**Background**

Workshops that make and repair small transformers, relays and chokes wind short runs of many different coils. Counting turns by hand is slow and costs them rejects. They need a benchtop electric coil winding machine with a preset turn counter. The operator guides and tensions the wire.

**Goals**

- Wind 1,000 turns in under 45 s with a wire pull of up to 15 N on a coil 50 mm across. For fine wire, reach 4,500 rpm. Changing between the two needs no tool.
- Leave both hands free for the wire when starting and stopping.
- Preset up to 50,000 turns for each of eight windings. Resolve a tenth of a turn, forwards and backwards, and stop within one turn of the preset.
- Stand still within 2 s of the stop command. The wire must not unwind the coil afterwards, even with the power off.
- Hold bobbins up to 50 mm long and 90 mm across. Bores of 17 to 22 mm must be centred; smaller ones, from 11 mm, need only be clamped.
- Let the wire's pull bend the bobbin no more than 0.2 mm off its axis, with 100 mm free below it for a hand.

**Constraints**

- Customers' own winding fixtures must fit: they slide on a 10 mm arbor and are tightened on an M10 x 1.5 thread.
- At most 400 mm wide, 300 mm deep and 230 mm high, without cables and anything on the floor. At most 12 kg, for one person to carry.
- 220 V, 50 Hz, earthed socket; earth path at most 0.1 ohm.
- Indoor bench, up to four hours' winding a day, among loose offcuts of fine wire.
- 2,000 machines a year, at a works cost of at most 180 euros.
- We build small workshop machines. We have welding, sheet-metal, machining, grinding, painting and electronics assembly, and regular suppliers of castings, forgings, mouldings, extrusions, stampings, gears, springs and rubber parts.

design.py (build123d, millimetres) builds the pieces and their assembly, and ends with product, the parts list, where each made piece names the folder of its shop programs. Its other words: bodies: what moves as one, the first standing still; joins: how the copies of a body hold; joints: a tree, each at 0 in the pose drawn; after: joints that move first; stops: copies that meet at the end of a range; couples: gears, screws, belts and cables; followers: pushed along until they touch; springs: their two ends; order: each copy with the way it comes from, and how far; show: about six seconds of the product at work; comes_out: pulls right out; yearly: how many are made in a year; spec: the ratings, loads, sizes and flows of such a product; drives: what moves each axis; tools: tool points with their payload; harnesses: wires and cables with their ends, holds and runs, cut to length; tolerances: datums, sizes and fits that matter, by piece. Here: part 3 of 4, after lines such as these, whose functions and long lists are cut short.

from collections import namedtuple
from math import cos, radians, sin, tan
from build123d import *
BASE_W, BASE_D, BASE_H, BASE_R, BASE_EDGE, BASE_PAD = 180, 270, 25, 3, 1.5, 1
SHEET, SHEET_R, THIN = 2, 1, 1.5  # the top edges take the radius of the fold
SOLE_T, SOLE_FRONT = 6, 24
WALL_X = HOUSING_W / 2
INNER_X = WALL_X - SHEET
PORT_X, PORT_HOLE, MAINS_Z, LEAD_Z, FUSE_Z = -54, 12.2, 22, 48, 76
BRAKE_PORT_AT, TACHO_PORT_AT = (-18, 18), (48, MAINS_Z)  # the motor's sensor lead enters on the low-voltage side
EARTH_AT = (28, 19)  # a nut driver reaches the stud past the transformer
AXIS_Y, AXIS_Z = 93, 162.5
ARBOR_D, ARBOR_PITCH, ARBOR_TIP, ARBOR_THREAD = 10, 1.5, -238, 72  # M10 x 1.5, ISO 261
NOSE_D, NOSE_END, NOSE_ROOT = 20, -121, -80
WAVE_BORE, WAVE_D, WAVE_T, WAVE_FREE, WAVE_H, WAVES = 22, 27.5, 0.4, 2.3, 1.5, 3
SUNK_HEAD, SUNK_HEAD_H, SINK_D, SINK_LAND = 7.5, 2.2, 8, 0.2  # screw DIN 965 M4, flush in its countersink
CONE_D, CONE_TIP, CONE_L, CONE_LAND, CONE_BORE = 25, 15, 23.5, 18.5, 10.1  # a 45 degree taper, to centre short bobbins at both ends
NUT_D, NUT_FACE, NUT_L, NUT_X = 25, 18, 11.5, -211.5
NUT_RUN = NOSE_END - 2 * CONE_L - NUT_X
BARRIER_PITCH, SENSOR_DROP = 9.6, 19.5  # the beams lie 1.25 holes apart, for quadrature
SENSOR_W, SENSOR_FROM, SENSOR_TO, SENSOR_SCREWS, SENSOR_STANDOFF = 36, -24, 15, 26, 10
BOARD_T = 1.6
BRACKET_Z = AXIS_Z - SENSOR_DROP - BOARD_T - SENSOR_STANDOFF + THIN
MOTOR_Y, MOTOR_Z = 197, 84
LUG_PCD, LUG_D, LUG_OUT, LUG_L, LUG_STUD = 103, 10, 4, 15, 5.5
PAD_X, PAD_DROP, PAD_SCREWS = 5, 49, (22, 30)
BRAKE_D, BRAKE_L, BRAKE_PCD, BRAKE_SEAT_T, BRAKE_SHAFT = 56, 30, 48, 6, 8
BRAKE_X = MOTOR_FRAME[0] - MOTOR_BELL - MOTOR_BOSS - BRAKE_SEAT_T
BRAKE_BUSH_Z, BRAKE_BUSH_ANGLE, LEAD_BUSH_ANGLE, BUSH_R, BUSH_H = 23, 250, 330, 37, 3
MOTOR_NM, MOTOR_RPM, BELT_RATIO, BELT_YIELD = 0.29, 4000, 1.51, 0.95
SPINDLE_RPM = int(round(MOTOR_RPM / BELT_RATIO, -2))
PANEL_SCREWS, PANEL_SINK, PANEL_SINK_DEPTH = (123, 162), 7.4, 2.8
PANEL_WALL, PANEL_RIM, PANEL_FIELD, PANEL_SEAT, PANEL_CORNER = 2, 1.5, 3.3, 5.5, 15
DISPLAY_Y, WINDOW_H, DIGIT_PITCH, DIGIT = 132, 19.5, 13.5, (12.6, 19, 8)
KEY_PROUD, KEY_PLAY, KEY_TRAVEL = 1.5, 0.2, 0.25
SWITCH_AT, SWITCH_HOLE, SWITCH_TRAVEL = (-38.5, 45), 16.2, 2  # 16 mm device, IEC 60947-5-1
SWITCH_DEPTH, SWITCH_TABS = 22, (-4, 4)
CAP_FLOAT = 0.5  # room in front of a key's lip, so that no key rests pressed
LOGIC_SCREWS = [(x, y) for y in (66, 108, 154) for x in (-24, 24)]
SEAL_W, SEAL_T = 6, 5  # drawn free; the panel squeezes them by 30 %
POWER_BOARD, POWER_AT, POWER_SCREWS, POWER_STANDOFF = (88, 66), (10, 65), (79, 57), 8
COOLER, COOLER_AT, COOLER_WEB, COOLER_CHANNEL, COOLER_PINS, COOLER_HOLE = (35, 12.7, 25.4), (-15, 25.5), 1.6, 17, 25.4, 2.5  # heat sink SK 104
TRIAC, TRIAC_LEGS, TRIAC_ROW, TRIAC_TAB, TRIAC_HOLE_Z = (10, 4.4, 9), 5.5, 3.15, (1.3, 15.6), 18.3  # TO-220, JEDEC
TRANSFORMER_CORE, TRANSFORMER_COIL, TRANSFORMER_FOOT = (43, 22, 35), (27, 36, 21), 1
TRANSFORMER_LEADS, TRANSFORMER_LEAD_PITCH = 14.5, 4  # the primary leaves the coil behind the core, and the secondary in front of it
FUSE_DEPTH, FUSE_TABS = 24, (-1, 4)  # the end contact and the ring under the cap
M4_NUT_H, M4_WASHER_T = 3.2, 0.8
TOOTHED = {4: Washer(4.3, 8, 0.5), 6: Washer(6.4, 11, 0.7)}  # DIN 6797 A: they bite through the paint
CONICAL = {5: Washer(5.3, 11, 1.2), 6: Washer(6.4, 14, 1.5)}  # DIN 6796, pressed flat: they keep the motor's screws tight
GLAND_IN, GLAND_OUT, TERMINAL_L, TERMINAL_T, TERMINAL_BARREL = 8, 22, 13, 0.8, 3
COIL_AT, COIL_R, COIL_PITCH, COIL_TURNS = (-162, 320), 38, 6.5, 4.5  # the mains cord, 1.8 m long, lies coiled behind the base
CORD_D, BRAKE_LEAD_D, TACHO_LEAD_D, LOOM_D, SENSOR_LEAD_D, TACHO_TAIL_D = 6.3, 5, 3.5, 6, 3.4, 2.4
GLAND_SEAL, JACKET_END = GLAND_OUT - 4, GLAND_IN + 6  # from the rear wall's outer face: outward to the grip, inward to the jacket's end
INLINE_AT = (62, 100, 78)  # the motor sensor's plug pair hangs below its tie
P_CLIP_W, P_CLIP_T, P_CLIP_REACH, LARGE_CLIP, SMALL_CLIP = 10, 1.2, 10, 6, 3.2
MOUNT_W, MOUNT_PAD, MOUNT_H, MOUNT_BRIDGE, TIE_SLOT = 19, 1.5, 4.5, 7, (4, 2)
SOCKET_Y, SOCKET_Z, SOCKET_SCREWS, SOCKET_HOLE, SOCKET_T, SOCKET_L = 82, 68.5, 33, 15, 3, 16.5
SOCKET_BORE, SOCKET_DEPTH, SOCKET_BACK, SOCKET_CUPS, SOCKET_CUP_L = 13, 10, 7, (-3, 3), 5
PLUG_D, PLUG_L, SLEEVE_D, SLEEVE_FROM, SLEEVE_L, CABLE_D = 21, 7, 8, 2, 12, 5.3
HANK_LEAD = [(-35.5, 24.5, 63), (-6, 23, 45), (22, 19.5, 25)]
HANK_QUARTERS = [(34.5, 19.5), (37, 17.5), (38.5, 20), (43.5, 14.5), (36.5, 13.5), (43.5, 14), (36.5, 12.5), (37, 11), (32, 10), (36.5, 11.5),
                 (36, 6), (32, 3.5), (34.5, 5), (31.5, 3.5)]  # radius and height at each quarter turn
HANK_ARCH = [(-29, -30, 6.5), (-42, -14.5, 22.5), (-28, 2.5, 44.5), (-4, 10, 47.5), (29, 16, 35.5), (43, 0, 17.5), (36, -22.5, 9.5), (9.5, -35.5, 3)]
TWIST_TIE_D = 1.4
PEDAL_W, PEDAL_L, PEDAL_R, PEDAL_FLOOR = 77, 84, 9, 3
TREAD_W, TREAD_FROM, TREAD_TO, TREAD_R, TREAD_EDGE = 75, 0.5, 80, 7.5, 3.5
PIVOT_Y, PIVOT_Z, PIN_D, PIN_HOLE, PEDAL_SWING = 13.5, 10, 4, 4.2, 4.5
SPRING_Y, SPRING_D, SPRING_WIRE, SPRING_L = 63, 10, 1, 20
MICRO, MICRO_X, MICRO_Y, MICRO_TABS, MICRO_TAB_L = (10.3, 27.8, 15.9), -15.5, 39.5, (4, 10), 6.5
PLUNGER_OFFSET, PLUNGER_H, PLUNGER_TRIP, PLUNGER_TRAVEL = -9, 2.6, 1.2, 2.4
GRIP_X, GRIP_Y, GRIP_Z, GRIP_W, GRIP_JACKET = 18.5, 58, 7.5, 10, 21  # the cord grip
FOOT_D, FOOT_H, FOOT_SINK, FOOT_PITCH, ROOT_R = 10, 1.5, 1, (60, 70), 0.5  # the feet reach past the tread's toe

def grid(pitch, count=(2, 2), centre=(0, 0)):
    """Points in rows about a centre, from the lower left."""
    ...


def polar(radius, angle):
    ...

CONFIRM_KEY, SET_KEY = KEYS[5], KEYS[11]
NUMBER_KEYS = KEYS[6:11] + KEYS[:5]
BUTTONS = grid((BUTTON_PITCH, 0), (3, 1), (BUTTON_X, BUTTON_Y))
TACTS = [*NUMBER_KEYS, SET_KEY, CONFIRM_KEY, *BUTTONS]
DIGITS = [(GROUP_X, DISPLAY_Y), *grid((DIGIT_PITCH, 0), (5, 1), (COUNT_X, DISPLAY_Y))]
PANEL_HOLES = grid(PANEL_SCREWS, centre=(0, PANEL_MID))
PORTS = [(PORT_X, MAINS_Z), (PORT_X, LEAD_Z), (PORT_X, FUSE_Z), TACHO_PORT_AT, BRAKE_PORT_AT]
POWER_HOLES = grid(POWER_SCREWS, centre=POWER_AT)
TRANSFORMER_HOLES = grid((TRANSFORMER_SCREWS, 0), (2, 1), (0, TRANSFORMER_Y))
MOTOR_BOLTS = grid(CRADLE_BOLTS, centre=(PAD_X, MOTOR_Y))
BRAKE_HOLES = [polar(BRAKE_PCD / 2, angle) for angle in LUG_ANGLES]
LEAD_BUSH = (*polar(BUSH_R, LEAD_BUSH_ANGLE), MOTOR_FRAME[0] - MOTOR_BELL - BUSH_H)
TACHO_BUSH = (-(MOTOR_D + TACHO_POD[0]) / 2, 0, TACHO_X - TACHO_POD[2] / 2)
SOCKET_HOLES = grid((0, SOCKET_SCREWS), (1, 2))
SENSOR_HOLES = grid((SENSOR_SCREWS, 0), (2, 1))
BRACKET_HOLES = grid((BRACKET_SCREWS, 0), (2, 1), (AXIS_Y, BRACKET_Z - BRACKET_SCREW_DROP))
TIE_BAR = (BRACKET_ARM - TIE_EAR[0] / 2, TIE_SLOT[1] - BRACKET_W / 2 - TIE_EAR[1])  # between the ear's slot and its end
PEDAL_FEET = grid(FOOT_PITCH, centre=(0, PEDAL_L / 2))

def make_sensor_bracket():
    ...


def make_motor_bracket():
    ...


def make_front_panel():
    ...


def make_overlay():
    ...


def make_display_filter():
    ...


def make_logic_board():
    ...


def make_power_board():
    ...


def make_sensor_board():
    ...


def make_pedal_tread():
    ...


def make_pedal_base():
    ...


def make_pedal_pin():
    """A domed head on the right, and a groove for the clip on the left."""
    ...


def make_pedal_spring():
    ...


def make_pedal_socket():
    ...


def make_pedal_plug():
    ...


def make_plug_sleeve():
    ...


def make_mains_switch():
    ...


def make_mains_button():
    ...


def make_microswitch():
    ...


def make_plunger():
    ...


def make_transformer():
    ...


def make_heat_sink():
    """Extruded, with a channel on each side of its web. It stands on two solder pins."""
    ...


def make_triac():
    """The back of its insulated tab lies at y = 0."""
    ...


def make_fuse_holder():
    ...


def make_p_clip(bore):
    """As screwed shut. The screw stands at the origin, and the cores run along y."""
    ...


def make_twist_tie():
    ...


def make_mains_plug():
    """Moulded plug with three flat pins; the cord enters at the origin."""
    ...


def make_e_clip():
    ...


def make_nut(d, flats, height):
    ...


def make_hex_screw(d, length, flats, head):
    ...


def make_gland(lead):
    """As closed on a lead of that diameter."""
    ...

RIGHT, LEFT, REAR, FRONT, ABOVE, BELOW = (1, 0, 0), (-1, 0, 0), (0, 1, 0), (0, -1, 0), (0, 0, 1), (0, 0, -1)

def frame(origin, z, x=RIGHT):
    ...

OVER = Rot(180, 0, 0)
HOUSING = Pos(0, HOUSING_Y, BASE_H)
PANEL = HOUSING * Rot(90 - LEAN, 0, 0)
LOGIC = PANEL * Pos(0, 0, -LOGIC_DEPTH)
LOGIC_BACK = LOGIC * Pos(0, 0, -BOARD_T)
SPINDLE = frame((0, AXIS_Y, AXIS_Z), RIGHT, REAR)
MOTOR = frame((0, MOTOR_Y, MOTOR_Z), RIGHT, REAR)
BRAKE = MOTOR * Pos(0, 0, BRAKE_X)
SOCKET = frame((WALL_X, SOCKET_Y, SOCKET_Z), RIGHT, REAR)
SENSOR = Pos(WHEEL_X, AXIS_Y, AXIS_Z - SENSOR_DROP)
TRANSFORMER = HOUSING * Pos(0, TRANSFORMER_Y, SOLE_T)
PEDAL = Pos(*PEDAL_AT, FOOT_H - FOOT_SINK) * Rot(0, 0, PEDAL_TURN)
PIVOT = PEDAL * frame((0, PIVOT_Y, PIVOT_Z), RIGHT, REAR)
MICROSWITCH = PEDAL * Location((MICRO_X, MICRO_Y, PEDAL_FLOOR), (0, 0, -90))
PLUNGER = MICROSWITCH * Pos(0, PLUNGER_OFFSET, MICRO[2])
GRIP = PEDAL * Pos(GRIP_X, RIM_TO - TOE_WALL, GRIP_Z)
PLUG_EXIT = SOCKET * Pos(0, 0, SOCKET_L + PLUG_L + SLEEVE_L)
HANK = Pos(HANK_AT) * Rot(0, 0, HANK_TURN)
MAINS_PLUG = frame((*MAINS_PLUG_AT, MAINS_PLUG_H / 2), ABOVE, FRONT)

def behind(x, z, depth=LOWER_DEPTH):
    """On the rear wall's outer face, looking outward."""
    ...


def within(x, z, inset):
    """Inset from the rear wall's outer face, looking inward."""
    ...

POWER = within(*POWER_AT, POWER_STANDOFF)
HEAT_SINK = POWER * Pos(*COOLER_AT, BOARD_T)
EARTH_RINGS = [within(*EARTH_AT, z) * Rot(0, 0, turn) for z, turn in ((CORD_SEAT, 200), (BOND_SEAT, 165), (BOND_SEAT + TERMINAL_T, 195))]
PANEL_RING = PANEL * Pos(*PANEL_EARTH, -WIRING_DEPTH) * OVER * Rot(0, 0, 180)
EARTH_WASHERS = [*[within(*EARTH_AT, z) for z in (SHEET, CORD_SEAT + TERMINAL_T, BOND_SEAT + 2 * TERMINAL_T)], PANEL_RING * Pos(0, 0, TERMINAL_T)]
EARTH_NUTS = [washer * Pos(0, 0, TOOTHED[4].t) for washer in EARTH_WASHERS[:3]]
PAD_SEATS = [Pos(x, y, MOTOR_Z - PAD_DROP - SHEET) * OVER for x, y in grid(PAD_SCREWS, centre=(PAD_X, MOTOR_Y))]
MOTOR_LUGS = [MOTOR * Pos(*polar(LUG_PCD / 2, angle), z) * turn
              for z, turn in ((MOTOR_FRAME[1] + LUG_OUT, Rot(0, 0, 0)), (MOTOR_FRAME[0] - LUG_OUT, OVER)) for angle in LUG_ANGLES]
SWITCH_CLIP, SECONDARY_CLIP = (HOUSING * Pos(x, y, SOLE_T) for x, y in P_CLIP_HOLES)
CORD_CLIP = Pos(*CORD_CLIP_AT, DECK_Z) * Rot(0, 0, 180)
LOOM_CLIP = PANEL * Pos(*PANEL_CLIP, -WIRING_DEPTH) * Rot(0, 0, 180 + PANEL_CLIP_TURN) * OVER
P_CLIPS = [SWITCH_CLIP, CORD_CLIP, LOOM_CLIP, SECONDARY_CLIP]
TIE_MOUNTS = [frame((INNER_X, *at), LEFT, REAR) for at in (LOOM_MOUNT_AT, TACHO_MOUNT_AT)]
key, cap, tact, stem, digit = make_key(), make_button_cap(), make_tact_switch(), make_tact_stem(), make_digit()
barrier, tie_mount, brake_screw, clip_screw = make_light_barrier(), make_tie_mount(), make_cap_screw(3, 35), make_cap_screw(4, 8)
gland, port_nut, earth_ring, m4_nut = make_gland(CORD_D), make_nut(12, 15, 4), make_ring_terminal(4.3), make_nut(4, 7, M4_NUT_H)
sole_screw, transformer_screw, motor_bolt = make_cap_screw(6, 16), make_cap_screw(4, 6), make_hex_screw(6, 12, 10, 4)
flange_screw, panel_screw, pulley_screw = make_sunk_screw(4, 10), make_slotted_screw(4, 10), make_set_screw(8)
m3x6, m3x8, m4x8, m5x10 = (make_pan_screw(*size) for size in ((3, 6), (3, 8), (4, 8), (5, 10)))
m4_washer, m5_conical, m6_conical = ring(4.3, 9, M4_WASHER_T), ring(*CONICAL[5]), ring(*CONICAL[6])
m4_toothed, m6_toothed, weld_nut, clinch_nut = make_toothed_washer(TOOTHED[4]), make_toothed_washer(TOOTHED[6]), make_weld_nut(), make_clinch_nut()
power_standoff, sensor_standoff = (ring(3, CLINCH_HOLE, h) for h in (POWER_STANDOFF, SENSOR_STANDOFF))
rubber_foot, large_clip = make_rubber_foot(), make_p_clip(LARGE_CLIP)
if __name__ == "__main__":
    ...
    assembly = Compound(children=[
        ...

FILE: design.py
        Pos(PAD_X, MOTOR_Y, BASE_H) * make_motor_bracket(),  # Motor bracket-1
        *[seat * m5_conical for seat in PAD_SEATS],  # Pad washer
        *[seat * Pos(0, 0, CONICAL[5].t) * m5x10 for seat in PAD_SEATS],  # Motor screw
        *[Pos(x, y, BASE_H + SHEET) * m6_conical for x, y in MOTOR_BOLTS],  # Motor washer
        *[Pos(x, y, BASE_H + SHEET + CONICAL[6].t) * motor_bolt for x, y in MOTOR_BOLTS],  # Motor bolt

        Pos(-INNER_X, AXIS_Y, BRACKET_Z) * make_sensor_bracket(),  # Sensor bracket-1
        *[frame((-WALL_X, y, z), LEFT, REAR) * m3x6 for y, z in BRACKET_HOLES],  # Bracket screw
        *[SENSOR * Pos(x, y, -BOARD_T - SENSOR_STANDOFF) * sensor_standoff for x, y in SENSOR_HOLES],  # Sensor standoff
        SENSOR * Pos(0, 0, -BOARD_T) * make_sensor_board(),  # Sensor board-1
        *[SENSOR * Pos(x, y) * barrier for x, y in grid((0, BARRIER_PITCH), (1, 2))],  # Light barrier
        *[SENSOR * Pos(x, y) * m3x6 for x, y in SENSOR_HOLES],  # Sensor screw

        PANEL * make_front_panel(),  # Front panel-1
        *[PANEL * Pos(x, y, -PANEL_SINK_DEPTH) * Rot(0, 0, 50) * panel_screw for x, y in PANEL_HOLES],  # Panel screw
        PANEL * make_overlay(),  # Overlay-1
        PANEL * Pos(0, DISPLAY_Y, -THIN) * make_display_filter(),  # Display filter-1
        *[PANEL * Pos(x, y) * key for x, y in NUMBER_KEYS],  # Number key
        PANEL * Pos(*SET_KEY) * key,  # Set key-1
        PANEL * Pos(*CONFIRM_KEY) * key,  # Confirm key-1
        *[PANEL * Pos(x, y) * cap for x, y in BUTTONS],  # Button cap
        LOGIC_BACK * make_logic_board(),  # Logic board-1
        *[LOGIC_BACK * Pos(x, y) * OVER * m3x6 for x, y in LOGIC_SCREWS],  # Logic screw
        *[LOGIC * Pos(x, y) * digit for x, y in DIGITS],  # LED digit
        *[LOGIC * Pos(x, y) * tact for x, y in TACTS],  # Tactile switch
        *[LOGIC * Pos(x, y) * stem for x, y in TACTS],  # Tactile stem
        PANEL * Pos(*SWITCH_AT) * make_mains_switch(),  # Mains switch-1
        PANEL * Pos(*SWITCH_AT) * make_mains_button(),  # Mains button-1
        PANEL * Pos(*SWITCH_AT, -PANEL_WALL) * OVER * make_nut(16, 19, 3),  # Switch nut-1
        EARTH_WASHERS[3] * Pos(0, 0, TOOTHED[4].t) * m4x8,  # Panel earth screw-1

        *[within(x, z, 0) * power_standoff for x, z in POWER_HOLES],  # Power standoff
        POWER * make_power_board(),  # Power board-1
        *[within(x, z, POWER_STANDOFF + BOARD_T) * m3x6 for x, z in POWER_HOLES],  # Power screw
        HEAT_SINK * make_heat_sink(),  # Heat sink-1
        HEAT_SINK * Pos(0, -COOLER_WEB / 2) * make_triac(),  # Triac-1
        HEAT_SINK * frame((0, -COOLER_WEB / 2 - TRIAC_TAB[0], TRIAC_HOLE_Z), FRONT) * m3x8,  # Triac screw-1
        HEAT_SINK * frame((0, COOLER_WEB / 2, TRIAC_HOLE_Z), REAR) * make_nut(3, 5.5, 2.4),  # Triac nut-1
        TRANSFORMER * make_transformer(),  # Transformer-1
        *[HOUSING * Pos(x, y, SOLE_T + TRANSFORMER_FOOT) * transformer_screw for x, y in TRANSFORMER_HOLES],  # Transformer screw
        *[behind(PORT_X, z) * gland for z in (MAINS_Z, LEAD_Z)],  # Cable gland
        behind(*TACHO_PORT_AT) * make_gland(TACHO_LEAD_D),  # Signal gland-1
        behind(*BRAKE_PORT_AT) * make_gland(BRAKE_LEAD_D),  # Brake gland-1
        behind(PORT_X, FUSE_Z) * make_fuse_holder(),  # Fuse holder-1
        *[within(x, z, SHEET) * port_nut for x, z in PORTS],  # Lock nut
        behind(*EARTH_AT) * make_hex_screw(4, 20, 7, 2.8),  # Earth stud-1
        *[place * m4_toothed for place in EARTH_WASHERS],  # Earth washer
        *[place * m4_nut for place in EARTH_NUTS],  # Earth nut
        *[place * earth_ring for place in (*EARTH_RINGS, PANEL_RING)],  # Earth terminal
        MAINS_PLUG * make_mains_plug(),  # Mains plug-1

        *[place * tie_mount for place in TIE_MOUNTS],  # Tie mount
        *[place * large_clip for place in P_CLIPS[:3]],  # Large P-clip
        SECONDARY_CLIP * make_p_clip(SMALL_CLIP),  # Small P-clip-1
        *[place * Pos(0, 0, 2 * P_CLIP_T) * m4_washer for place in P_CLIPS],  # Clip washer
        *[place * Pos(0, 0, 2 * P_CLIP_T + M4_WASHER_T) * clip_screw for place in P_CLIPS],  # Clip screw

        SOCKET * make_pedal_socket(),  # Pedal socket-1
        *[SOCKET * Pos(x, y, SOCKET_T) * m3x8 for x, y in SOCKET_HOLES],  # Socket screw
        SOCKET * Pos(0, 0, SOCKET_L) * make_pedal_plug(),  # Pedal plug-1
        SOCKET * Pos(0, 0, SOCKET_L) * make_plug_sleeve(),  # Plug sleeve-1
        HANK * make_twist_tie(),  # Twist tie-1
        PEDAL * make_pedal_base(),  # Pedal base-1
        *[PEDAL * Pos(x, y, FOOT_SINK) * rubber_foot for x, y in PEDAL_FEET],  # Rubber foot
        PEDAL * make_pedal_tread(),  # Pedal tread-1
        PIVOT * make_pedal_pin(),  # Pedal pin-1
        PIVOT * OVER * Pos(0, 0, TREAD_W / 2 + 0.05) * make_e_clip(),  # E-clip-1
        PEDAL * Pos(0, SPRING_Y, PEDAL_FLOOR) * make_pedal_spring(),  # Pedal spring-1
        MICROSWITCH * make_microswitch(),  # Microswitch-1
        PLUNGER * make_plunger(),  # Microswitch plunger-1
    ])


# ---------------------------------------------------------------- Wiring

def spot(place, x=0, y=0, z=0):
    return list((place * Pos(x, y, z)).position)


def heading(place, way):
    return list((place * Pos(way)).position - place.position)

def hank():
    """The pedal cable's way from plug to grip: clockwise turns, through the quarters and the points between them."""
    eighths = HANK_QUARTERS[:1]
    for (r0, z0), (r1, z1) in zip(HANK_QUARTERS, HANK_QUARTERS[1:]):
        eighths += [((r0 + r1) / 2, (z0 + z1) / 2), (r1, z1)]
    turns = [spot(HANK, *point) for point in (*HANK_LEAD, *[(*polar(r, -45 * k), z) for k, (r, z) in enumerate(eighths)], *HANK_ARCH)]
    return Spline(*map(Vector, [*[spot(PLUG_EXIT, z=z) for z in (0, CABLE_D)], *turns, *[spot(GRIP, y=y) for y in (GRIP_W, GRIP_W / 2, 0)]]))


def cord_coil():
    """The spare mains cord: a flat spiral, clockwise from its inner end."""
    return [spot(Pos(*COIL_AT, CORD_D / 2), *polar(COIL_R + COIL_PITCH * k / 8, -90 - 45 * k)) for k in range(round(8 * COIL_TURNS) + 1)]


def end(copy, by, place, at=(0, 0, 0), out=ABOVE, row=None, **words):
    return {"on": copy, "by": by, "at": spot(place, *at), "out": heading(place, out), **({"row": heading(place, row)} if row else {}), **words}


def header(board, ref, **words):
    return {"board": f"{board} board-1", "ref": ref, **words}


def earth(k, on="Earth stud-1", **words):
    return end(on, "ring M4", [*EARTH_RINGS, PANEL_RING][k - 1], (TERMINAL_L, 0, TERMINAL_BARREL / 2), RIGHT, drawn=f"Earth terminal-{k}", **words)


def breakout(at, along, **words):
    return {"at": list(at), "along": list(Vector(along).normalized()), **words}


def gland_hold(copy, port):
    return breakout(spot(behind(*port), z=GLAND_SEAL), FRONT, by=copy)


def jacket_end(port):
    return breakout(spot(within(*port, JACKET_END)), FRONT, by="strip")


def clip_hold(copy, place, bore=LARGE_CLIP):
    return breakout(spot(place, -P_CLIP_REACH, 0, bore / 2 + P_CLIP_T), heading(place, REAR), by=copy)


def mount_hold(k, bundle):
    return breakout(spot(TIE_MOUNTS[k - 1], z=MOUNT_H + bundle / 2), BELOW, tie=f"Tie mount-{k}")


def covered(cover, *via):
    return {"via": list(via), "cover": cover}


def coiled(start, first, last, stop):
    """The pedal cable between two fractions of its way. It is wound into its hank by hand."""
    length = round(HANK_WAY.length * (last - first))
    steps = round(length / (2 * CABLE_D))
    return {"via": [start, length, *[list(HANK_WAY @ (first + (last - first) * k / steps)) for k in range(1, steps)], stop], "dressed": True}


def cable(kind, d, start, stop, cores):
    return {"kind": kind, "d": d, "from": start, "to": stop, "cores": [[net, str(k), str(k), colour, amps] for k, (net, colour, amps) in enumerate(cores, 1)]}


def tails(start, size, cores, stops):
    """Single wires from the pins of one end, first to last."""
    return [[net, f"{start}.{k}", stop, f"{size} {colour}", amps] for k, ((net, colour, amps), stop) in enumerate(zip(cores, stops), 1)]


def pin_to_pin(start, size, cores, stop):
    return tails(start, size, cores, [f"{stop}.{k + 1}" for k in range(len(cores))])


def apart(pair):
    return pair[1] - pair[0]


CORD_PORT, MOTOR_PORT = PORTS[:2]
THROUGH_GLAND = ("gland", GLAND_SEAL + JACKET_END, "jacket")
MAINS_WIRE, MAINS_AMPS = "0.75 mm2", 1
# Net, colour and amps, from pin 1 onward
PE = ("PE", "green-yellow", 0)
CORD_CORES = [("L_IN", "brown", MAINS_AMPS), ("NEUTRAL", "blue", MAINS_AMPS), PE]
MOTOR_CORES = [("MOTOR", "brown", 0.9), ("NEUTRAL", "blue", 0.9), PE]
BRAKE_CORES = [("LIFT", "brown", 0.04), ("NEUTRAL", "blue", 0.04)]
PRIMARY_CORES = [("LIVE", "red", 0.03), ("NEUTRAL", "red", 0.03)]
SECONDARY_CORES = [("AC1", "yellow", 0.55), ("AC2", "yellow", 0.55)]
LOGIC_CORES = [("+5V", "red", 0.2), ("GND", "black", 0.2), ("ZERO", "white", 0.001), ("RELAY", "yellow", 0.005), ("FIRE", "orange", 0.015), ("BRAKE", "violet", 0.005)]
SENSOR_CORES = [("FEED", "red", 0.015), ("GND", "black", 0.015), ("TRACK_A", "white", 0.001), ("TRACK_B", "yellow", 0.001)]
TACHO_CORES = [("+5V", "red", 0.006), ("GND", "black", 0.006), ("HALL", "white", 0.001)]
PEDAL_CORES = [("CONTACT", "white", 0.005), ("GND", "black", 0.005)]
HANK_WAY = hank()
TIED_R, TIED_Z = HANK_QUARTERS[8]  # the middle one of the five passes through the twist tie
TIED = HANK_WAY.param_at_point(Vector(spot(HANK, TIED_R, 0, TIED_Z)))
WINDING_W, _, WINDING_H = TRANSFORMER_COIL
WINDING = TRANSFORMER * Pos(0, 0, TRANSFORMER_CORE[2] / 2)

HARNESSES = [
    # The gland anchors the cord, and a clip keeps it off the motor. Its earth core has twice the slack of the others, so it lets go last.
    # The sleeved pair to the switch lies in a loop that lets the panel lie face down in front of the housing
    {"name": "Mains", "after": "Mains plug-1",
     "ends": {"plug": end("Mains plug-1", "mould", MAINS_PLUG, out=FRONT), "jacket": jacket_end(CORD_PORT),
              "fuse in": end("Fuse holder-1", "spade 2.8", within(PORT_X + FUSE_TABS[0], FUSE_Z, FUSE_DEPTH), row=REAR),
              "fuse out": end("Fuse holder-1", "spade 2.8", within(PORT_X + FUSE_TABS[1], FUSE_Z, FUSE_DEPTH), row=REAR),
              "switch": end("Mains switch-1", "spade 2.8", PANEL, (*SWITCH_AT, -SWITCH_DEPTH), BELOW, RIGHT, pitch=apart(SWITCH_TABS)),
              "board": header("Power", "J1", fitted_in_place=True), "earth": earth(1, fitted_in_place=True)},
     "holds": {"deck clip": clip_hold("Large P-clip-2", CORD_CLIP), "gland": gland_hold("Cable gland-1", CORD_PORT),
               "sole clip": clip_hold("Large P-clip-1", SWITCH_CLIP)},
     "runs": [["plug", 1660, *cord_coil()[::-1], (-125, 282, 15), (-75, 279, 27), "deck clip", 110, (-54, 190, 30), *THROUGH_GLAND],
              ["jacket", 78, (-61, 95, 55), (-64, 86, 76), (-60, 76, 93), "fuse in"],
              ["jacket", 60, (-46, 95, 49), (-24, 90, 55), "board"],
              ["jacket", 110, (-51, 90, 44), (-39, 87, 39), (-32, 100, 35), (-21, 113, 34), (-3, 110, 34), "earth"],
              ["fuse out", 92, (-51, 75, 92), (-57, 84, 65), (-61, 88, 45), "sole clip"],
              ["board", 72, (-27, 86, 61), (-42, 84, 48), (-53, 86, 38), "sole clip"],
              covered("sleeve", "sole clip", 115, (-59, 48, 44), (-62, 45, 64), (-59, 58, 79), (-47, 72, 73), "switch")],
     "cables": [cable("3x0.75 mains cord H05VV-F", CORD_D, "plug", "jacket", CORD_CORES)],
     "wires": [*tails("jacket", MAINS_WIRE, CORD_CORES, ["fuse in.1", "board.3", "earth.1"]),
               ["L_FUSED", "fuse out.1", "switch.1", f"{MAINS_WIRE} brown", MAINS_AMPS], ["LIVE", "switch.2", "board.1", f"{MAINS_WIRE} brown", MAINS_AMPS]]},
    # It shares the sole's clip with the switch's pair, and is still slack when the panel loom is taut
    {"name": "Panel earth", "after": "Mains plug-1",
     "ends": {"stud": earth(3), "panel": earth(4, "Front panel-1")},
     "holds": {"sole clip": clip_hold("Large P-clip-1", SWITCH_CLIP)},
     "runs": [["stud", 94, (0, 100, 35), (-25, 96, 33), (-49, 91, 33), "sole clip", 110, (-53, 56, 44), (-50, 66, 58), (-51, 54, 71), (-51, 40, 58), "panel"]],
     "wires": pin_to_pin("stud", MAINS_WIRE, [PE], "panel")},
    # The three leads of the motor unit hang in bows that take up its travel in the slots. Each has its own gland and plug
    {"name": "Motor", "after": "Motor bolt-4",
     "ends": {"motor": end("Motor case-1", "lead", MOTOR, LEAD_BUSH, BELOW), "jacket": jacket_end(MOTOR_PORT),
              "board": header("Power", "J3", fitted_in_place=True, keyed="coding key on pole 1"), "earth": earth(2, fitted_in_place=True)},
     "holds": {"gland": gland_hold("Cable gland-2", MOTOR_PORT)},
     "runs": [["motor", 130, (-78, 214, 54), (-72, 188, 50), (-61, 165, 64), *THROUGH_GLAND],
              ["jacket", 60, (-48, 90, 79), (-36, 77, 93), "board"],
              ["jacket", 102, (-46, 97, 66), (-37, 103, 50), (-28, 96, 42), (-12, 93, 42), (3, 104, 49), "earth"]],
     "cables": [cable("3x0.75 cable H05VV-F", CORD_D, "motor", "jacket", MOTOR_CORES)],
     "wires": tails("jacket", MAINS_WIRE, MOTOR_CORES, ["board.2", "board.1", "earth.1"])},
    {"name": "Brake", "after": "Motor bolt-4",
     "ends": {"brake": end("Motor brake-1", "lead", BRAKE * Rot(0, 0, BRAKE_BUSH_ANGLE), (BRAKE_D / 2 + BUSH_H, 0, -BRAKE_BUSH_Z), RIGHT),
              "jacket": jacket_end(BRAKE_PORT_AT), "board": header("Power", "J6", fitted_in_place=True, keyed="coding key on pole 2")},
     "holds": {"gland": gland_hold("Brake gland-1", BRAKE_PORT_AT)},
     "runs": [["brake", 102, (-81, 178, 41), (-62, 170, 35), (-38, 164, 38), (-23, 155, 42), *THROUGH_GLAND],
              ["jacket", 66, (-23, 96, 49), (-29, 90, 64), (-27, 77, 73), "board"]],
     "cables": [cable("2x0.5 cable H03VV-F", BRAKE_LEAD_D, "brake", "jacket", BRAKE_CORES)],
     "wires": tails("jacket", "0.5 mm2", BRAKE_CORES, ["board.2", "board.1"])},
    # The screen is open at the motor, and joins the ground core under the shrink sleeve at the jacket's end
    {"name": "Motor sensor", "after": "Motor bolt-4",
     "ends": {"sensor": end("Motor case-1", "lead", MOTOR, TACHO_BUSH, BELOW), "jacket": jacket_end(TACHO_PORT_AT),
              "plug": {"by": "JST SM 3", "at": INLINE_AT, "out": BELOW, "row": REAR, "mates": "Panel loom.motor sensor", "fitted_in_place": True}},
     "holds": {"gland": gland_hold("Signal gland-1", TACHO_PORT_AT)},
     "runs": [["sensor", 120, (-2, 147, 68), (5, 156, 46), (28, 163, 42), *THROUGH_GLAND, 38, (53, 96, 49), (61, 98, 57), "plug"]],
     "cables": [cable("3x0.14 screened cable", TACHO_LEAD_D, "sensor", "jacket", TACHO_CORES)],
     "wires": pin_to_pin("jacket", "0.14 mm2", TACHO_CORES, "plug")},
    # The transformer's own leads leave on opposite sides of its core, so that no live lug stands bare
    {"name": "Primary", "after": "Transformer screw-2",
     "ends": {"coil": end("Transformer-1", "lead", WINDING, (0, TRANSFORMER_LEADS, WINDING_H / 2), ABOVE, RIGHT, pitch=TRANSFORMER_LEAD_PITCH),
              "board": header("Power", "J2")},
     "runs": [["coil", 50, (0, 78, 73), (2, 85, 80), (4, 88, 70), "board"]],
     "wires": tails("coil", "AWG22", PRIMARY_CORES, ["board.1", "board.3"])},
    {"name": "Secondary", "after": "Transformer screw-2",
     "ends": {"coil": end("Transformer-1", "lead", WINDING, (WINDING_W / 2, -TRANSFORMER_LEADS, -TRANSFORMER_LEAD_PITCH), RIGHT, ABOVE,
                          pitch=TRANSFORMER_LEAD_PITCH),
              "board": header("Power", "J4")},
     "holds": {"clip": clip_hold("Small P-clip-1", SECONDARY_CLIP, SMALL_CLIP)},
     "runs": [covered("twisted", "coil", 42, (32, 54, 38), "clip", 56, (37, 87, 42), (35, 88, 56), "board")],
     "wires": pin_to_pin("coil", "AWG24", SECONDARY_CORES, "board")},
    # All that runs at 5 V reaches the panel in one wrapped loop, held at both ends. The four plugs on the logic board differ in size
    {"name": "Panel loom", "after": "Clip screw-4",
     "ends": {"power board": header("Power", "J5"), "barriers": header("Sensor", "J1"),
              "motor sensor": {"by": "JST SM 3", "at": INLINE_AT, "out": ABOVE, "row": REAR, "mates": "Motor sensor.plug"},
              "socket": end("Pedal socket-1", "solder", SOCKET, (0, 0, -SOCKET_BACK - SOCKET_CUP_L), BELOW, REAR, pitch=apart(SOCKET_CUPS)),
              "supply": header("Logic", "J1"), "count": header("Logic", "J2"), "pedal": header("Logic", "J3"), "speed": header("Logic", "J5")},
     "holds": {"ear": breakout(spot(Pos(-INNER_X, AXIS_Y, BRACKET_Z), *TIE_BAR, -THIN - SENSOR_LEAD_D / 2), RIGHT, tie="Sensor bracket-1"),
               "wall tie": mount_hold(1, LOOM_D), "rear tie": mount_hold(2, TACHO_TAIL_D), "panel clip": clip_hold("Large P-clip-3", LOOM_CLIP),
               "low fork": breakout(spot(PANEL, 20, 55, -24), heading(PANEL, (0.1, 1, -0.3))),
               "high fork": breakout(spot(PANEL, 22, 76, -29), heading(PANEL, (0.1, 1, -0.15)))},
     "runs": [covered("sleeve", "barriers", 35, (-45, 72, 122), "ear", 106, (15, 74, 125), (48, 73, 116), "wall tie"),
              covered("sleeve", "power board", 60, (52, 85, 108), (58, 72, 112), "wall tie"),
              ["motor sensor", 14, "rear tie", 65, (62, 90, 120), (62, 72, 116), "wall tie"],
              covered("twisted", "socket", 80, (44, 82, 76), (46, 78, 98), (54, 69, 107), "wall tie"),
              covered("spiral", "wall tie", 110, (61, 68, 58), (54, 56, 40), "panel clip", 28, "low fork", 22, "high fork"),
              ["low fork", 35, (30, 60, 86), "pedal"], ["high fork", 30, (29, 62, 108), "speed"],
              ["high fork", 45, (26, 62, 117), (35, 62, 127), "supply"], covered("sleeve", "high fork", 80, (10, 60, 116), (-28, 61, 122), "count")],
     "wires": [*pin_to_pin("power board", "AWG26", LOGIC_CORES, "supply"), *pin_to_pin("barriers", "AWG26", SENSOR_CORES, "count"),
               *pin_to_pin("motor sensor", "AWG26", TACHO_CORES, "speed"), *pin_to_pin("socket", "AWG26", PEDAL_CORES, "pedal")]},
    # The pedal comes with its lead, which is soldered into the plug and tied in a hank for delivery
    {"name": "Pedal", "after": "Pedal plug-1",
     "ends": {"plug": end("Pedal socket-1", "push-pull 2", PLUG_EXIT, drawn="Pedal plug-1"),
              "jacket": breakout(spot(GRIP, y=-GRIP_JACKET), heading(GRIP, FRONT), by="strip"),
              "switch": end("Microswitch-1", "solder", MICROSWITCH, (0, MICRO[1] / 2 + MICRO_TAB_L, sum(MICRO_TABS) / 2), REAR, ABOVE, pitch=apart(MICRO_TABS))},
     "holds": {"grip": breakout(spot(GRIP), heading(GRIP, FRONT), by="Pedal base-1"),
               "twist tie": breakout(HANK_WAY @ TIED, heading(HANK, FRONT), by="Twist tie-1")},
     "runs": [coiled("plug", 0, TIED, "twist tie"), coiled("twist tie", TIED, 1, "grip"), ["grip", GRIP_JACKET, "jacket", 21, "switch"]],
     "cables": [cable("2x0.5 grey cable", CABLE_D, "plug", "jacket", PEDAL_CORES)],
     "wires": pin_to_pin("jacket", "0.5 mm2", PEDAL_CORES, "switch")},
]


def copies(name, last, first=1):
    return [f"{name}-{k}" for k in range(first, last + 1)]


def put(names, way=None, travel=30, **words):
    step = {"put": [names] if isinstance(names, str) else names, **words}
    return {**step, "from": list(way), "travel": travel} if way else step


def on_stud(*names):
    return [put(name, path=[[0, -30, 0], [0, -80, 10]]) for name in names]


def with_nuts(sheet, way, *steps):
    return {"group": f"{sheet} with nuts", "steps": [put(sheet), put(NUTS_ON[sheet], way), *steps]}


def made(folder, material, finish, **words):
    return {"folder": folder, "material": material, "finish": finish, **words}


def bought(name, finish, material, grams, **words):
    return {"bought": name, "finish": finish, "material": material, "grams": grams, **words}


def thread(male, d, pitch, start, end):
    return {"male": male, "d": d, "pitch": pitch, "from": list(start), "to": list(end)}


OUT, INWARD, PEDAL_AXIS = heading(PANEL, ABOVE), heading(PANEL, BELOW), heading(PEDAL, LEFT)
CAPS = [*copies("Number key", 10), "Set key-1", "Confirm key-1", *copies("Button cap", 3)]
STEMS = copies("Tactile stem", len(TACTS))
KEY_NAMES = [*[f"key {k}" for k in range(10)], "set key", "confirm key", "group button", "reset button", "start button"]
STEM_NAMES = [f"{name} stem" for name in KEY_NAMES]
NUT_TIGHT, NUT_OFF = NUT_RUN / ARBOR_PITCH * 360, (ARBOR_TIP - NUT_X - 0.5) / ARBOR_PITCH * 360
ARBOR_L = NOSE_END - ARBOR_TIP
PAINT, PEDAL_GREY, BLUE, YELLOW_ZINC = "#a6a6a8 paint", "#666c79 plastic", "#1763c4 plastic", "brass"
MOTOR_UNIT = ("universal motor 220 V 120 W 4000 rpm clockwise, 96 mm frame, 10 mm shaft, 8 mm second shaft end, "
              "with thermal cut-out, Hall speed sensor and earthed steel gauze behind its air slots")
BRAKE_UNIT = "spring-applied electromagnetic brake 0.5 N m, 56 mm, 8 mm D bore, 220 V 9 W, with rectifier"
SWITCH_UNIT = "latching push switch 16 mm, 18 x 18 bezel, 250 V 3 A"
TACT_UNIT = "tactile switch 6 x 6 x 8, 2.5 N, 12 V 50 mA"
PEDAL_UNIT = "foot switch TFS-201, momentary, 250 V 10 A, complete with its lead"
NUTS_ON = {"Bottom rail-1": copies("Weld nut", 2), "Top rail-1": copies("Weld nut", 4, 3), "Rear wall-1": copies("Weld nut", 8, 5)}
SEALS = [*copies("Cross seal", 2), *copies("Side seal", 2)]
PLUG_UNIT = "round cable plug, 2 poles, with bend relief and cord grip"

product = {
    "name": "Programmable coil winding machine",
    "yearly": 2000,
    "pieces": {
        "Base": made("base", "cast iron", "#858586 paint"),
        "Sole": made("sole", "mild steel S235", PAINT),
        "Housing shell": made("housing_shell", "steel DC01", PAINT),
        "Left wall": made("left_wall", "steel DC01", PAINT),
        "Rear wall": made("rear_wall", "steel DC01", PAINT),
        "Panel rail": made("panel_rail", "steel DC01", PAINT),
        "Bottom rail": made("bottom_rail", "steel DC01", PAINT),
        "Top rail": made("top_rail", "steel DC01", PAINT),
        "Rear cover": made("rear_cover", "steel DC01", PAINT),
        "Bearing boss": made("bearing_boss", "mild steel S235", PAINT),
        "Spindle": made("spindle", "steel C45", "steel", threads=[thread(True, ARBOR_D, ARBOR_PITCH, (0, 0, ARBOR_TIP), (0, 0, ARBOR_TIP + ARBOR_THREAD))]),
        "Bearing flange": made("bearing_flange", "free-cutting steel 11SMnPb30", "blackened steel"),
        "Counting wheel": made("counting_wheel", "free-cutting steel 11SMnPb30", "blackened steel"),
        "Clamp cone": made("clamp_cone", "free-cutting steel 11SMnPb30", "blackened steel"),
        "Clamp nut": made("clamp_nut", "free-cutting steel 11SMnPb30", "blackened steel", threads=[thread(False, ARBOR_D, ARBOR_PITCH, (0, 0, 0), (0, 0, NUT_L))]),
        "Spindle pulley": made("spindle_pulley", "aluminium 6061-T6", "aluminium"),
        "Motor pulley": made("motor_pulley", "aluminium 6061-T6", "aluminium"),
        "Motor bracket": made("motor_bracket", "steel DC01", "blackened steel"),
        "Sensor bracket": made("sensor_bracket", "galvanised steel DX51D", "zinc steel"),
        "Sensor board": made("sensor_board", "FR4", "green plastic"),
        "Logic board": made("logic_board", "FR4", "green plastic"),
        "Power board": made("power_board", "FR4", "green plastic"),
        "Front panel": made("front_panel", "aluminium A380", "#d4d3d8 paint"),
        "Overlay": made("overlay", "PET", "#2d2d2f plastic"),
        "Display filter": made("display_filter", "acrylic", "#9c2c33 clear"),
        "Number key": made("key", "ABS", "#dcdcde plastic"),
        "Set key": made("key", "ABS", "#22853a plastic"),
        "Confirm key": made("key", "ABS", "#cc3322 plastic"),
        "Button cap": made("button_cap", "ABS", "black plastic"),

        "Motor case": bought(MOTOR_UNIT, "#5e6067 paint", "aluminium A380", 2275, threads=[
            *[thread(False, 5, 0.8, (y, -PAD_DROP, x), (y, 10 - PAD_DROP, x)) for x, y in grid(PAD_SCREWS, centre=(PAD_X, 0))],
            *[thread(False, 3, 0.5, (x, y, BRAKE_X), (x, y, BRAKE_X + BRAKE_SEAT_T)) for x, y in BRAKE_HOLES],
            *[thread(True, 4, 0.7, spot(MOTOR.inverse() * lug), spot(MOTOR.inverse() * lug, z=LUG_STUD)) for lug in MOTOR_LUGS]]),
        "Motor shaft": bought(MOTOR_UNIT, "steel", "steel C45", 105),
        "Motor brake": bought(BRAKE_UNIT, "zinc steel", "mild steel S235", 370),
        "Brake disc": bought(BRAKE_UNIT, "blackened steel", "steel C45", 30),
        "Vee belt": bought("elastic polyurethane V-belt 5.5 x 3.5, 355 long", "#e6b80f rubber", "rubber PU", 6),
        "Round belt": bought("polyurethane round belt 4 x 360, 92 Shore A", "black rubber", "rubber PU", 6),
        "Bearing outer ring": {"bought": "BEARING 6001"},
        "Bearing inner ring": {"bought": "BEARING 6001"},
        "Nose bearing outer ring": {"bought": "BEARING 6902"},
        "Nose bearing inner ring": {"bought": "BEARING 6902"},
        "Circlip": bought("circlip DIN 471 15 x 1", "blackened steel", "spring steel", 0.7, flexible=True),
        "Wave washer": bought(f"wave spring washer {WAVE_BORE} x {WAVE_D} x {WAVE_T}, {WAVE_FREE} free, 60 N", "blackened steel", "spring steel", 0.7, flexible=True),
        "Light barrier": bought("slotted photo-interrupter ITR9608, 5 V 20 mA", "black plastic", "PC", 0.6),
        "LED digit": bought("seven-segment LED display 14.2 mm, red, 2 V 10 mA", "#b8434a plastic", "PC", 2),
        "Tactile switch": bought(TACT_UNIT, "black plastic", "PA6", 0.2),
        "Tactile stem": bought(TACT_UNIT, "black plastic", "PA6", 0.1),
        "Mains switch": bought(SWITCH_UNIT, "black plastic", "PA6 V0", 7, threads=[thread(True, 16, 1, (0, 0, 0), (0, 0, -10))]),
        "Mains button": bought(SWITCH_UNIT, "#d2321c plastic", "PC", 1),
        "Switch nut": bought("panel nut M16 x 1", "zinc steel", "brass C360", 3, threads=[thread(False, 16, 1, (0, 0, 0), (0, 0, 3))]),
        "Transformer": bought("transformer EI-41, 220 V to 9 V, 5 VA, with thermal fuse and flying leads", "zinc steel", "electrical steel M400-50A", 200),
        "Triac": bought("triac BTA16-600SW, insulated TO-220, 600 V 16 A", "black plastic", "copper", 2),
        "Heat sink": bought("board heat sink SK 104, 25.4 high, 14 K/W, with solder pins", "black paint", "aluminium 6063-T6", 12),
        "Fuse holder": bought("panel fuse holder with fuse 5 x 20, T2A 250 V", "black plastic", "bakelite", 7, threads=[thread(True, 12, 1.5, (0, 0, 0), (0, 0, -9))]),
        "Cable gland": {"bought": "GLAND M12"},
        "Signal gland": {"bought": "GLAND M12"},
        "Brake gland": {"bought": "GLAND M12"},
        "Lock nut": bought("gland lock nut M12 x 1.5", "black plastic", "PA6", 1, threads=[thread(False, 12, 1.5, (0, 0, 0), (0, 0, 4))]),
        "Mains plug": bought("moulded three-pin mains plug with earth, 250 V 10 A", "black plastic", "PVC", 35),
        "Earth terminal": bought("crimp ring terminal M4", "zinc steel", "copper", 0.6),
        "Earth washer": bought("toothed lock washer DIN 6797 A 4.3", "zinc steel", "spring steel", 0.1),
        "Tie mount": bought("self-adhesive cable tie mount 19 x 19, acrylic foam tape", "white plastic", "PA6", 0.8),
        "Large P-clip": bought(f"nylon P-clip for {LARGE_CLIP} mm, M4", "white plastic", "PA6", 0.6),
        "Small P-clip": bought(f"nylon P-clip for {SMALL_CLIP} mm, M4", "white plastic", "PA6", 0.5),
        **{name: bought(f"self-adhesive closed-cell EPDM foam strip {SEAL_W} x {SEAL_T}, cut to length", "black rubber", "foam", grams)
           for name, grams in (("Cross seal", 0.4), ("Side seal", 0.5))},
        "Pedal socket": bought("round flange socket, 2 poles, 30 V 2 A", BLUE, "PA6", 9),
        "Pedal plug": bought(PLUG_UNIT, BLUE, "PA6", 6),
        "Plug sleeve": bought(PLUG_UNIT, "#cfcdd2 plastic", "PVC", 1),
        "Twist tie": bought(f"PVC-coated wire twist tie {TWIST_TIE_D}, cut to length", "black plastic", "PVC", 0.3),
        "Pedal base": bought(PEDAL_UNIT, PEDAL_GREY, "ABS", 30),
        "Pedal tread": bought(PEDAL_UNIT, PEDAL_GREY, "ABS", 32),
        "Pedal pin": bought(PEDAL_UNIT, "zinc steel", "cold-heading steel C10C", 8),
        "E-clip": bought(PEDAL_UNIT, "blackened steel", "spring steel", 0.1),
        "Pedal spring": bought(PEDAL_UNIT, "steel", "spring steel", 2),
        "Microswitch": bought(PEDAL_UNIT, "black plastic", "PBT-GF30", 6),
        "Microswitch plunger": bought(PEDAL_UNIT, "red plastic", "PBT-GF30", 0.2),

        "Weld nut": bought("square weld nut DIN 928 M4", PAINT, "cold-heading steel C10C", 1, threads=[thread(False, 4, 0.7, (0, 0, 0), (0, 0, 3.5))]),
        "Clinch nut": {"bought": "CLINCH M3"},
        "Housing washer": bought("toothed lock washer DIN 6797 A 6.4", "zinc steel", "spring steel", 0.3),
        "Cover washer": bought("toothed lock washer DIN 6797 A 4.3", "zinc steel", "spring steel", 0.1),
        "Housing screw": {"bought": "ISO4762 M6x16"},
        "Cover screw": {"bought": "ISO7045 M4x8"},
        "Flange screw": bought("countersunk screw DIN 965 M4x10, 7.5 head", YELLOW_ZINC, "cold-heading steel C10C", 1,
                               threads=[thread(True, 4, 0.7, (0, 0, -SUNK_HEAD_H), (0, 0, -10))]),
        "Panel screw": bought("slotted screw ISO 1207 M4x10", "zinc steel", "cold-heading steel C10C", 1.5, threads=[thread(True, 4, 0.7, (0, 0, 0), (0, 0, -10))]),
        "Wheel set screw": {"bought": "ISO4026 M4x5"},
        "Pulley set screw": {"bought": "ISO4026 M4x8"},
        "Shield washer": {"bought": "ISO7089 M4", "finish": YELLOW_ZINC},
        "Shield nut": {"bought": "ISO4032 M4", "finish": YELLOW_ZINC},
        "Motor screw": {"bought": "ISO7045 M5x10"},
        "Brake screw": {"bought": "ISO4762 M3x35"},
        "Pad washer": bought("conical spring washer DIN 6796 5", "zinc steel", "spring steel", 0.7),
        "Motor washer": bought("conical spring washer DIN 6796 6", "zinc steel", "spring steel", 1.4),
        "Motor bolt": {"bought": "ISO4017 M6x12"},
        "Bracket screw": {"bought": "ISO7045 M3x6"},
        "Sensor screw": {"bought": "ISO7045 M3x6"},
        "Logic screw": {"bought": "ISO7045 M3x6"},
        "Power screw": {"bought": "ISO7045 M3x6"},
        "Triac screw": {"bought": "ISO7045 M3x8"},
        "Triac nut": {"bought": "ISO4032 M3"},
        "Sensor standoff": {"bought": "STANDOFF M3x10"},
        "Power standoff": {"bought": "STANDOFF M3x8"},
        "Transformer screw": {"bought": "ISO4762 M4x6"},
        "Clip washer": {"bought": "ISO7089 M4"},
        "Clip screw": {"bought": "ISO4762 M4x8"},
        "Earth stud": {"bought": "ISO4017 M4x20"},
        "Earth nut": {"bought": "ISO4032 M4"},
        "Panel earth screw": {"bought": "ISO7045 M4x8"},
        "Socket screw": {"bought": "ISO7045 M3x8", "finish": YELLOW_ZINC},
        "Rubber foot": {"bought": "FOOT 10x1.5"},
    },
    "bodies": {
        "frame": ["Base-1"],  # with the pedal's base and the mains plug, which lie loose at their cables' ends
        "spindle": ["Spindle-1", "Nose bearing inner ring-1", "Bearing inner ring-1", "Circlip-1", "Counting wheel-1", "Wheel set screw-1",
                    "Spindle pulley-1", "Pulley set screw-1"],
        "rotor": ["Motor shaft-1", "Motor pulley-1", "Pulley set screw-2", "Brake disc-1"],
        "nut": ["Clamp nut-1"],
        "inner cone": ["Clamp cone-1"],
        "outer cone": ["Clamp cone-2"],
        "tread": ["Pedal tread-1"],
        "plunger": ["Microswitch plunger-1"],
        "mains button": ["Mains button-1"],
        **{name: [copy] for name, copy in zip(KEY_NAMES + STEM_NAMES, CAPS + STEMS)},
    },
    "joins": [
        # MIG: the left wall's butt seam is ground flush; the inner corners, the bottom rail's ends and the bosses' collars are stitched,
        # each collar three times, between its tapped holes. The other rails are spot welded, and a tack closes each end of the top one.
        # The nuts are projection welded.
        ["Left wall-1", "Housing shell-1", "weld"], ["Rear wall-1", "Sole-1", "weld"], ["Top rail-1", "Housing shell-1", "weld"],
        ["Bearing boss-1", "Left wall-1", "weld"], ["Bearing boss-2", "Housing shell-1", "weld"],
        *[[side, inner, "weld"] for side, rail in (("Left wall-1", "Panel rail-1"), ("Housing shell-1", "Panel rail-2"))
          for inner in ("Sole-1", "Rear wall-1", "Bottom rail-1", rail)],
        *[[nut, sheet, "weld"] for sheet, nuts in NUTS_ON.items() for nut in nuts],
        *[[nut, sheet, "press"] for nut, sheet in zip(copies("Clinch nut", 4), 2 * ["Housing shell-1"] + 2 * ["Sensor bracket-1"])],
        ["Nose bearing inner ring-1", "Spindle-1", "press"], ["Bearing inner ring-1", "Spindle-1", "press"], ["Circlip-1", "Spindle-1", "snap"],
        *[[standoff, "Rear wall-1", "press"] for standoff in copies("Power standoff", 4)],
        *[[standoff, "Sensor bracket-1", "press"] for standoff in copies("Sensor standoff", 2)],
        ["Overlay-1", "Front panel-1", "glue"], ["Display filter-1", "Overlay-1", "glue"],
        *[[part, "Logic board-1", "solder"] for part in (*copies("LED digit", 6), *copies("Tactile switch", len(TACTS)))],
        *[[barrier, "Sensor board-1", "solder"] for barrier in copies("Light barrier", 2)],
        ["Triac-1", "Power board-1", "solder"], ["Heat sink-1", "Power board-1", "solder"],
        *[[mount, "Housing shell-1", "glue"] for mount in copies("Tie mount", 2)],
        *[[seal, rail, "glue"] for seal, rail in zip(SEALS, ("Bottom rail-1", "Top rail-1", *copies("Panel rail", 2)))],
        ["Pedal plug-1", "Pedal socket-1", "press"],  # held by its contacts' springs, and pulled out by hand
        *[[foot, "Pedal base-1", "glue"] for foot in copies("Rubber foot", 4)],
    ],
    "joints": [
        # The top of the bobbin turns away from the operator, so the wire's drag acts to tighten the right-hand nut.
        {"name": "spindle", "type": "hinge", "on": "frame", "moves": "spindle", "at": spot(SPINDLE), "axis": LEFT},
        {"name": "motor", "type": "hinge", "on": "frame", "moves": "rotor", "at": spot(MOTOR, z=WALL_X), "axis": LEFT},
        {"name": "nut", "type": "screw", "on": "spindle", "moves": "nut", "at": spot(SPINDLE, z=NUT_X), "axis": RIGHT, "pitch": ARBOR_PITCH,
         "range": [NUT_OFF, NUT_TIGHT], "comes_out": True},
        {"name": "outer cone", "type": "slide", "on": "spindle", "moves": "outer cone", "at": spot(SPINDLE, z=NOSE_END - CONE_L), "axis": LEFT,
         "range": [0, ARBOR_L - CONE_L], "comes_out": True, "after": {"nut": NUT_OFF}},
        {"name": "inner cone", "type": "slide", "on": "spindle", "moves": "inner cone", "at": spot(SPINDLE, z=NOSE_END), "axis": LEFT,
         "range": [0, ARBOR_L], "comes_out": True, "after": {"nut": NUT_OFF, "outer cone": ARBOR_L - CONE_L}},
        {"name": "pedal", "type": "hinge", "on": "frame", "moves": "tread", "at": spot(PIVOT), "axis": PEDAL_AXIS, "range": [0, PEDAL_SWING]},
        {"name": "pedal switch", "type": "slide", "on": "frame", "moves": "plunger", "at": spot(PLUNGER), "axis": BELOW,
         "range": [0, PLUNGER_TRAVEL]},
        {"name": "mains button", "type": "slide", "on": "frame", "moves": "mains button", "at": spot(PANEL, *SWITCH_AT), "axis": INWARD,
         "range": [0, SWITCH_TRAVEL]},
        *[{"name": name, "type": "slide", "on": "frame", "moves": name, "at": spot(LOGIC, *place), "axis": INWARD, "range": [out, KEY_TRAVEL]}
          for names, out in ((KEY_NAMES, -CAP_FLOAT), (STEM_NAMES, 0)) for name, place in zip(names, TACTS)],
    ],
    "stops": [
        {"joint": "nut", "at": NUT_TIGHT, "between": ["Clamp nut-1", "Clamp cone-2"]},
        {"joint": "outer cone", "at": 0, "between": ["Clamp cone-2", "Clamp cone-1"]},
        {"joint": "inner cone", "at": 0, "between": ["Clamp cone-1", "Spindle-1"]},
        *[{"joint": "pedal", "at": angle, "between": ["Pedal tread-1", "Pedal base-1"]} for angle in (0, PEDAL_SWING)],
        # A pressed key stops when the stem under it bottoms in its switch
        *[{"joint": name, "at": at, "between": [cap, stop]}
          for name, cap, stem in zip(KEY_NAMES, CAPS, STEMS) for at, stop in ((-CAP_FLOAT, "Front panel-1"), (KEY_TRAVEL, stem))],
    ],
    # Each belt is delivered on its own steps. The one that isn't wanted is rolled off before the machine is run; here the vee belt pulls.
    "couples": [{"follows": "motor", "drive": "spindle", "between": ["Motor pulley-1", "Spindle pulley-1"], "belt": "Vee belt-1"}],
    "followers": [{"joint": "pedal switch", "between": ["Microswitch plunger-1", "Pedal tread-1"], "toward": -1},
                  *[{"joint": name, "between": [stem, cap], "toward": -1} for name, stem, cap in zip(STEM_NAMES, STEMS, CAPS)]],
    "springs": [{"copy": "Pedal spring-1", "from": ["frame", spot(PEDAL, 0, SPRING_Y, PEDAL_FLOOR)],
                 "to": ["tread", spot(PEDAL, 0, SPRING_Y, PEDAL_FLOOR + SPRING_L)]}],
    "drives": [{"joint": "spindle", "by": ["Motor case-1", "Motor shaft-1"], "rated": round(MOTOR_NM * BELT_RATIO * BELT_YIELD, 2), "peak": 1.0,
                "speed": SPINDLE_RPM * 6, "brake": True}],
    "tools": [{"on": "Spindle-1", "at": spot(SPINDLE, z=NOSE_END - 2 * CONE_L), "payload_kg": 0.5}],
    # Mains, 220 V 50 Hz, 1 A: plug, cord, gland, fuse T2A and mains switch in the live core, power board. The switch cuts the drive and sets the brake.
    # The thinnest wire behind the fuse is the transformer's primary, AWG22, which carries 5 A.
    # Earth: cord to the stud in the rear wall, and from there to the motor and the panel. Toothed washers bond the base and the rear cover.
    # The 5 V circuit's ground is earthed through the power board's right-hand standoffs, so that mains on it blows the fuse.
    # Motor, 220 V 0.9 A: a relay and the triac in series. Brake, 220 V 40 mA: a relay of its own; it sets when dead.
    # Logic, 5 V 0.2 A: transformer (9 V, 5 VA), rectifier and regulator on the power board, and the panel loom to the logic board.
    # The same loom serves the light barriers (15 mA), the motor's speed sensor (6 mA) and the pedal's contact (5 mA).
    "harnesses": HARNESSES,
    # Flange screws and set screws go in with medium thread locker, which is not listed as a join
    "order": [
        put("Base-1"),

        {"group": "housing", "steps": [
            put("Housing shell-1"), put(["Bearing boss-2", *copies("Clinch nut", 2)], LEFT),
            {"group": "left wall", "steps": [put("Left wall-1"), put("Bearing boss-1", RIGHT)]}, put("@left wall", LEFT),
            with_nuts("Top rail-1", INWARD), put("@Top rail-1 with nuts", FRONT), put(copies("Panel rail", 2), heading(PANEL, FRONT)),
            put("Sole-1", BELOW), with_nuts("Bottom rail-1", INWARD), put("@Bottom rail-1 with nuts", OUT),
            with_nuts("Rear wall-1", FRONT, put(copies("Power standoff", 4), REAR)), put("@Rear wall-1 with nuts", REAR, 40)]},
        put("@housing", ABOVE), put(copies("Housing washer", 2), path=[[0, 0, 20], [0, -60, 0]]), put(copies("Housing washer", 4, 3), ABOVE),
        put(copies("Housing screw", 2), path=[[0, 0, 28], [0, -60, 0]]), put(copies("Housing screw", 4, 3), ABOVE),
        put("Earth stud-1", REAR), *on_stud("Earth washer-1", "Earth nut-1"),
        put([*copies("Cable gland", 2), "Fuse holder-1"], REAR, 40), put(copies("Lock nut", 3), path=[[0, -32, 0], [20, 0, 5], [0, -80, 0]]),
        put(["Signal gland-1", "Brake gland-1"], REAR), put(copies("Lock nut", 5, 4), path=[[0, -32, 0], [-20, 0, 5], [0, -80, 0]]),
        {"group": "power board", "steps": [
            put("Power board-1"),
            {"group": "triac", "steps": [put("Heat sink-1"), put("Triac-1", BELOW), put("Triac screw-1", BELOW), put("Triac nut-1", ABOVE)]},
            put("@triac", FRONT)]},
        put("@power board", FRONT, 110), put(copies("Power screw", 4), FRONT),
        {"group": "spindle unit", "steps": [
            put("Bearing flange-1"), put(["Nose bearing outer ring-1", "Nose bearing inner ring-1"], RIGHT), put("Spindle-1", LEFT, 190),
            put("Circlip-1", RIGHT, 180), put("Counting wheel-1", RIGHT, 150), put("Wheel set screw-1", REAR),
            put(["Bearing outer ring-1", "Bearing inner ring-1"], RIGHT, 40)]},
        put("@spindle unit", LEFT, 180), put(copies("Flange screw", 3), LEFT),
        put("Wave washer-1", RIGHT, 40), put("Bearing flange-2", RIGHT, 40), put(copies("Flange screw", 6, 4), RIGHT),
        {"group": "sensor", "steps": [
            put("Sensor bracket-1"), put(copies("Clinch nut", 4, 3), RIGHT), put(copies("Sensor standoff", 2), BELOW),
            {"group": "sensor board", "steps": [put("Sensor board-1"), put(copies("Light barrier", 2), ABOVE)]},
            put("@sensor board", ABOVE), put(copies("Sensor screw", 2), ABOVE)]},
        put("@sensor", path=[[0, 0, -8], [16, 0, 0], [0, -100, 0]]), put(copies("Bracket screw", 2), LEFT),
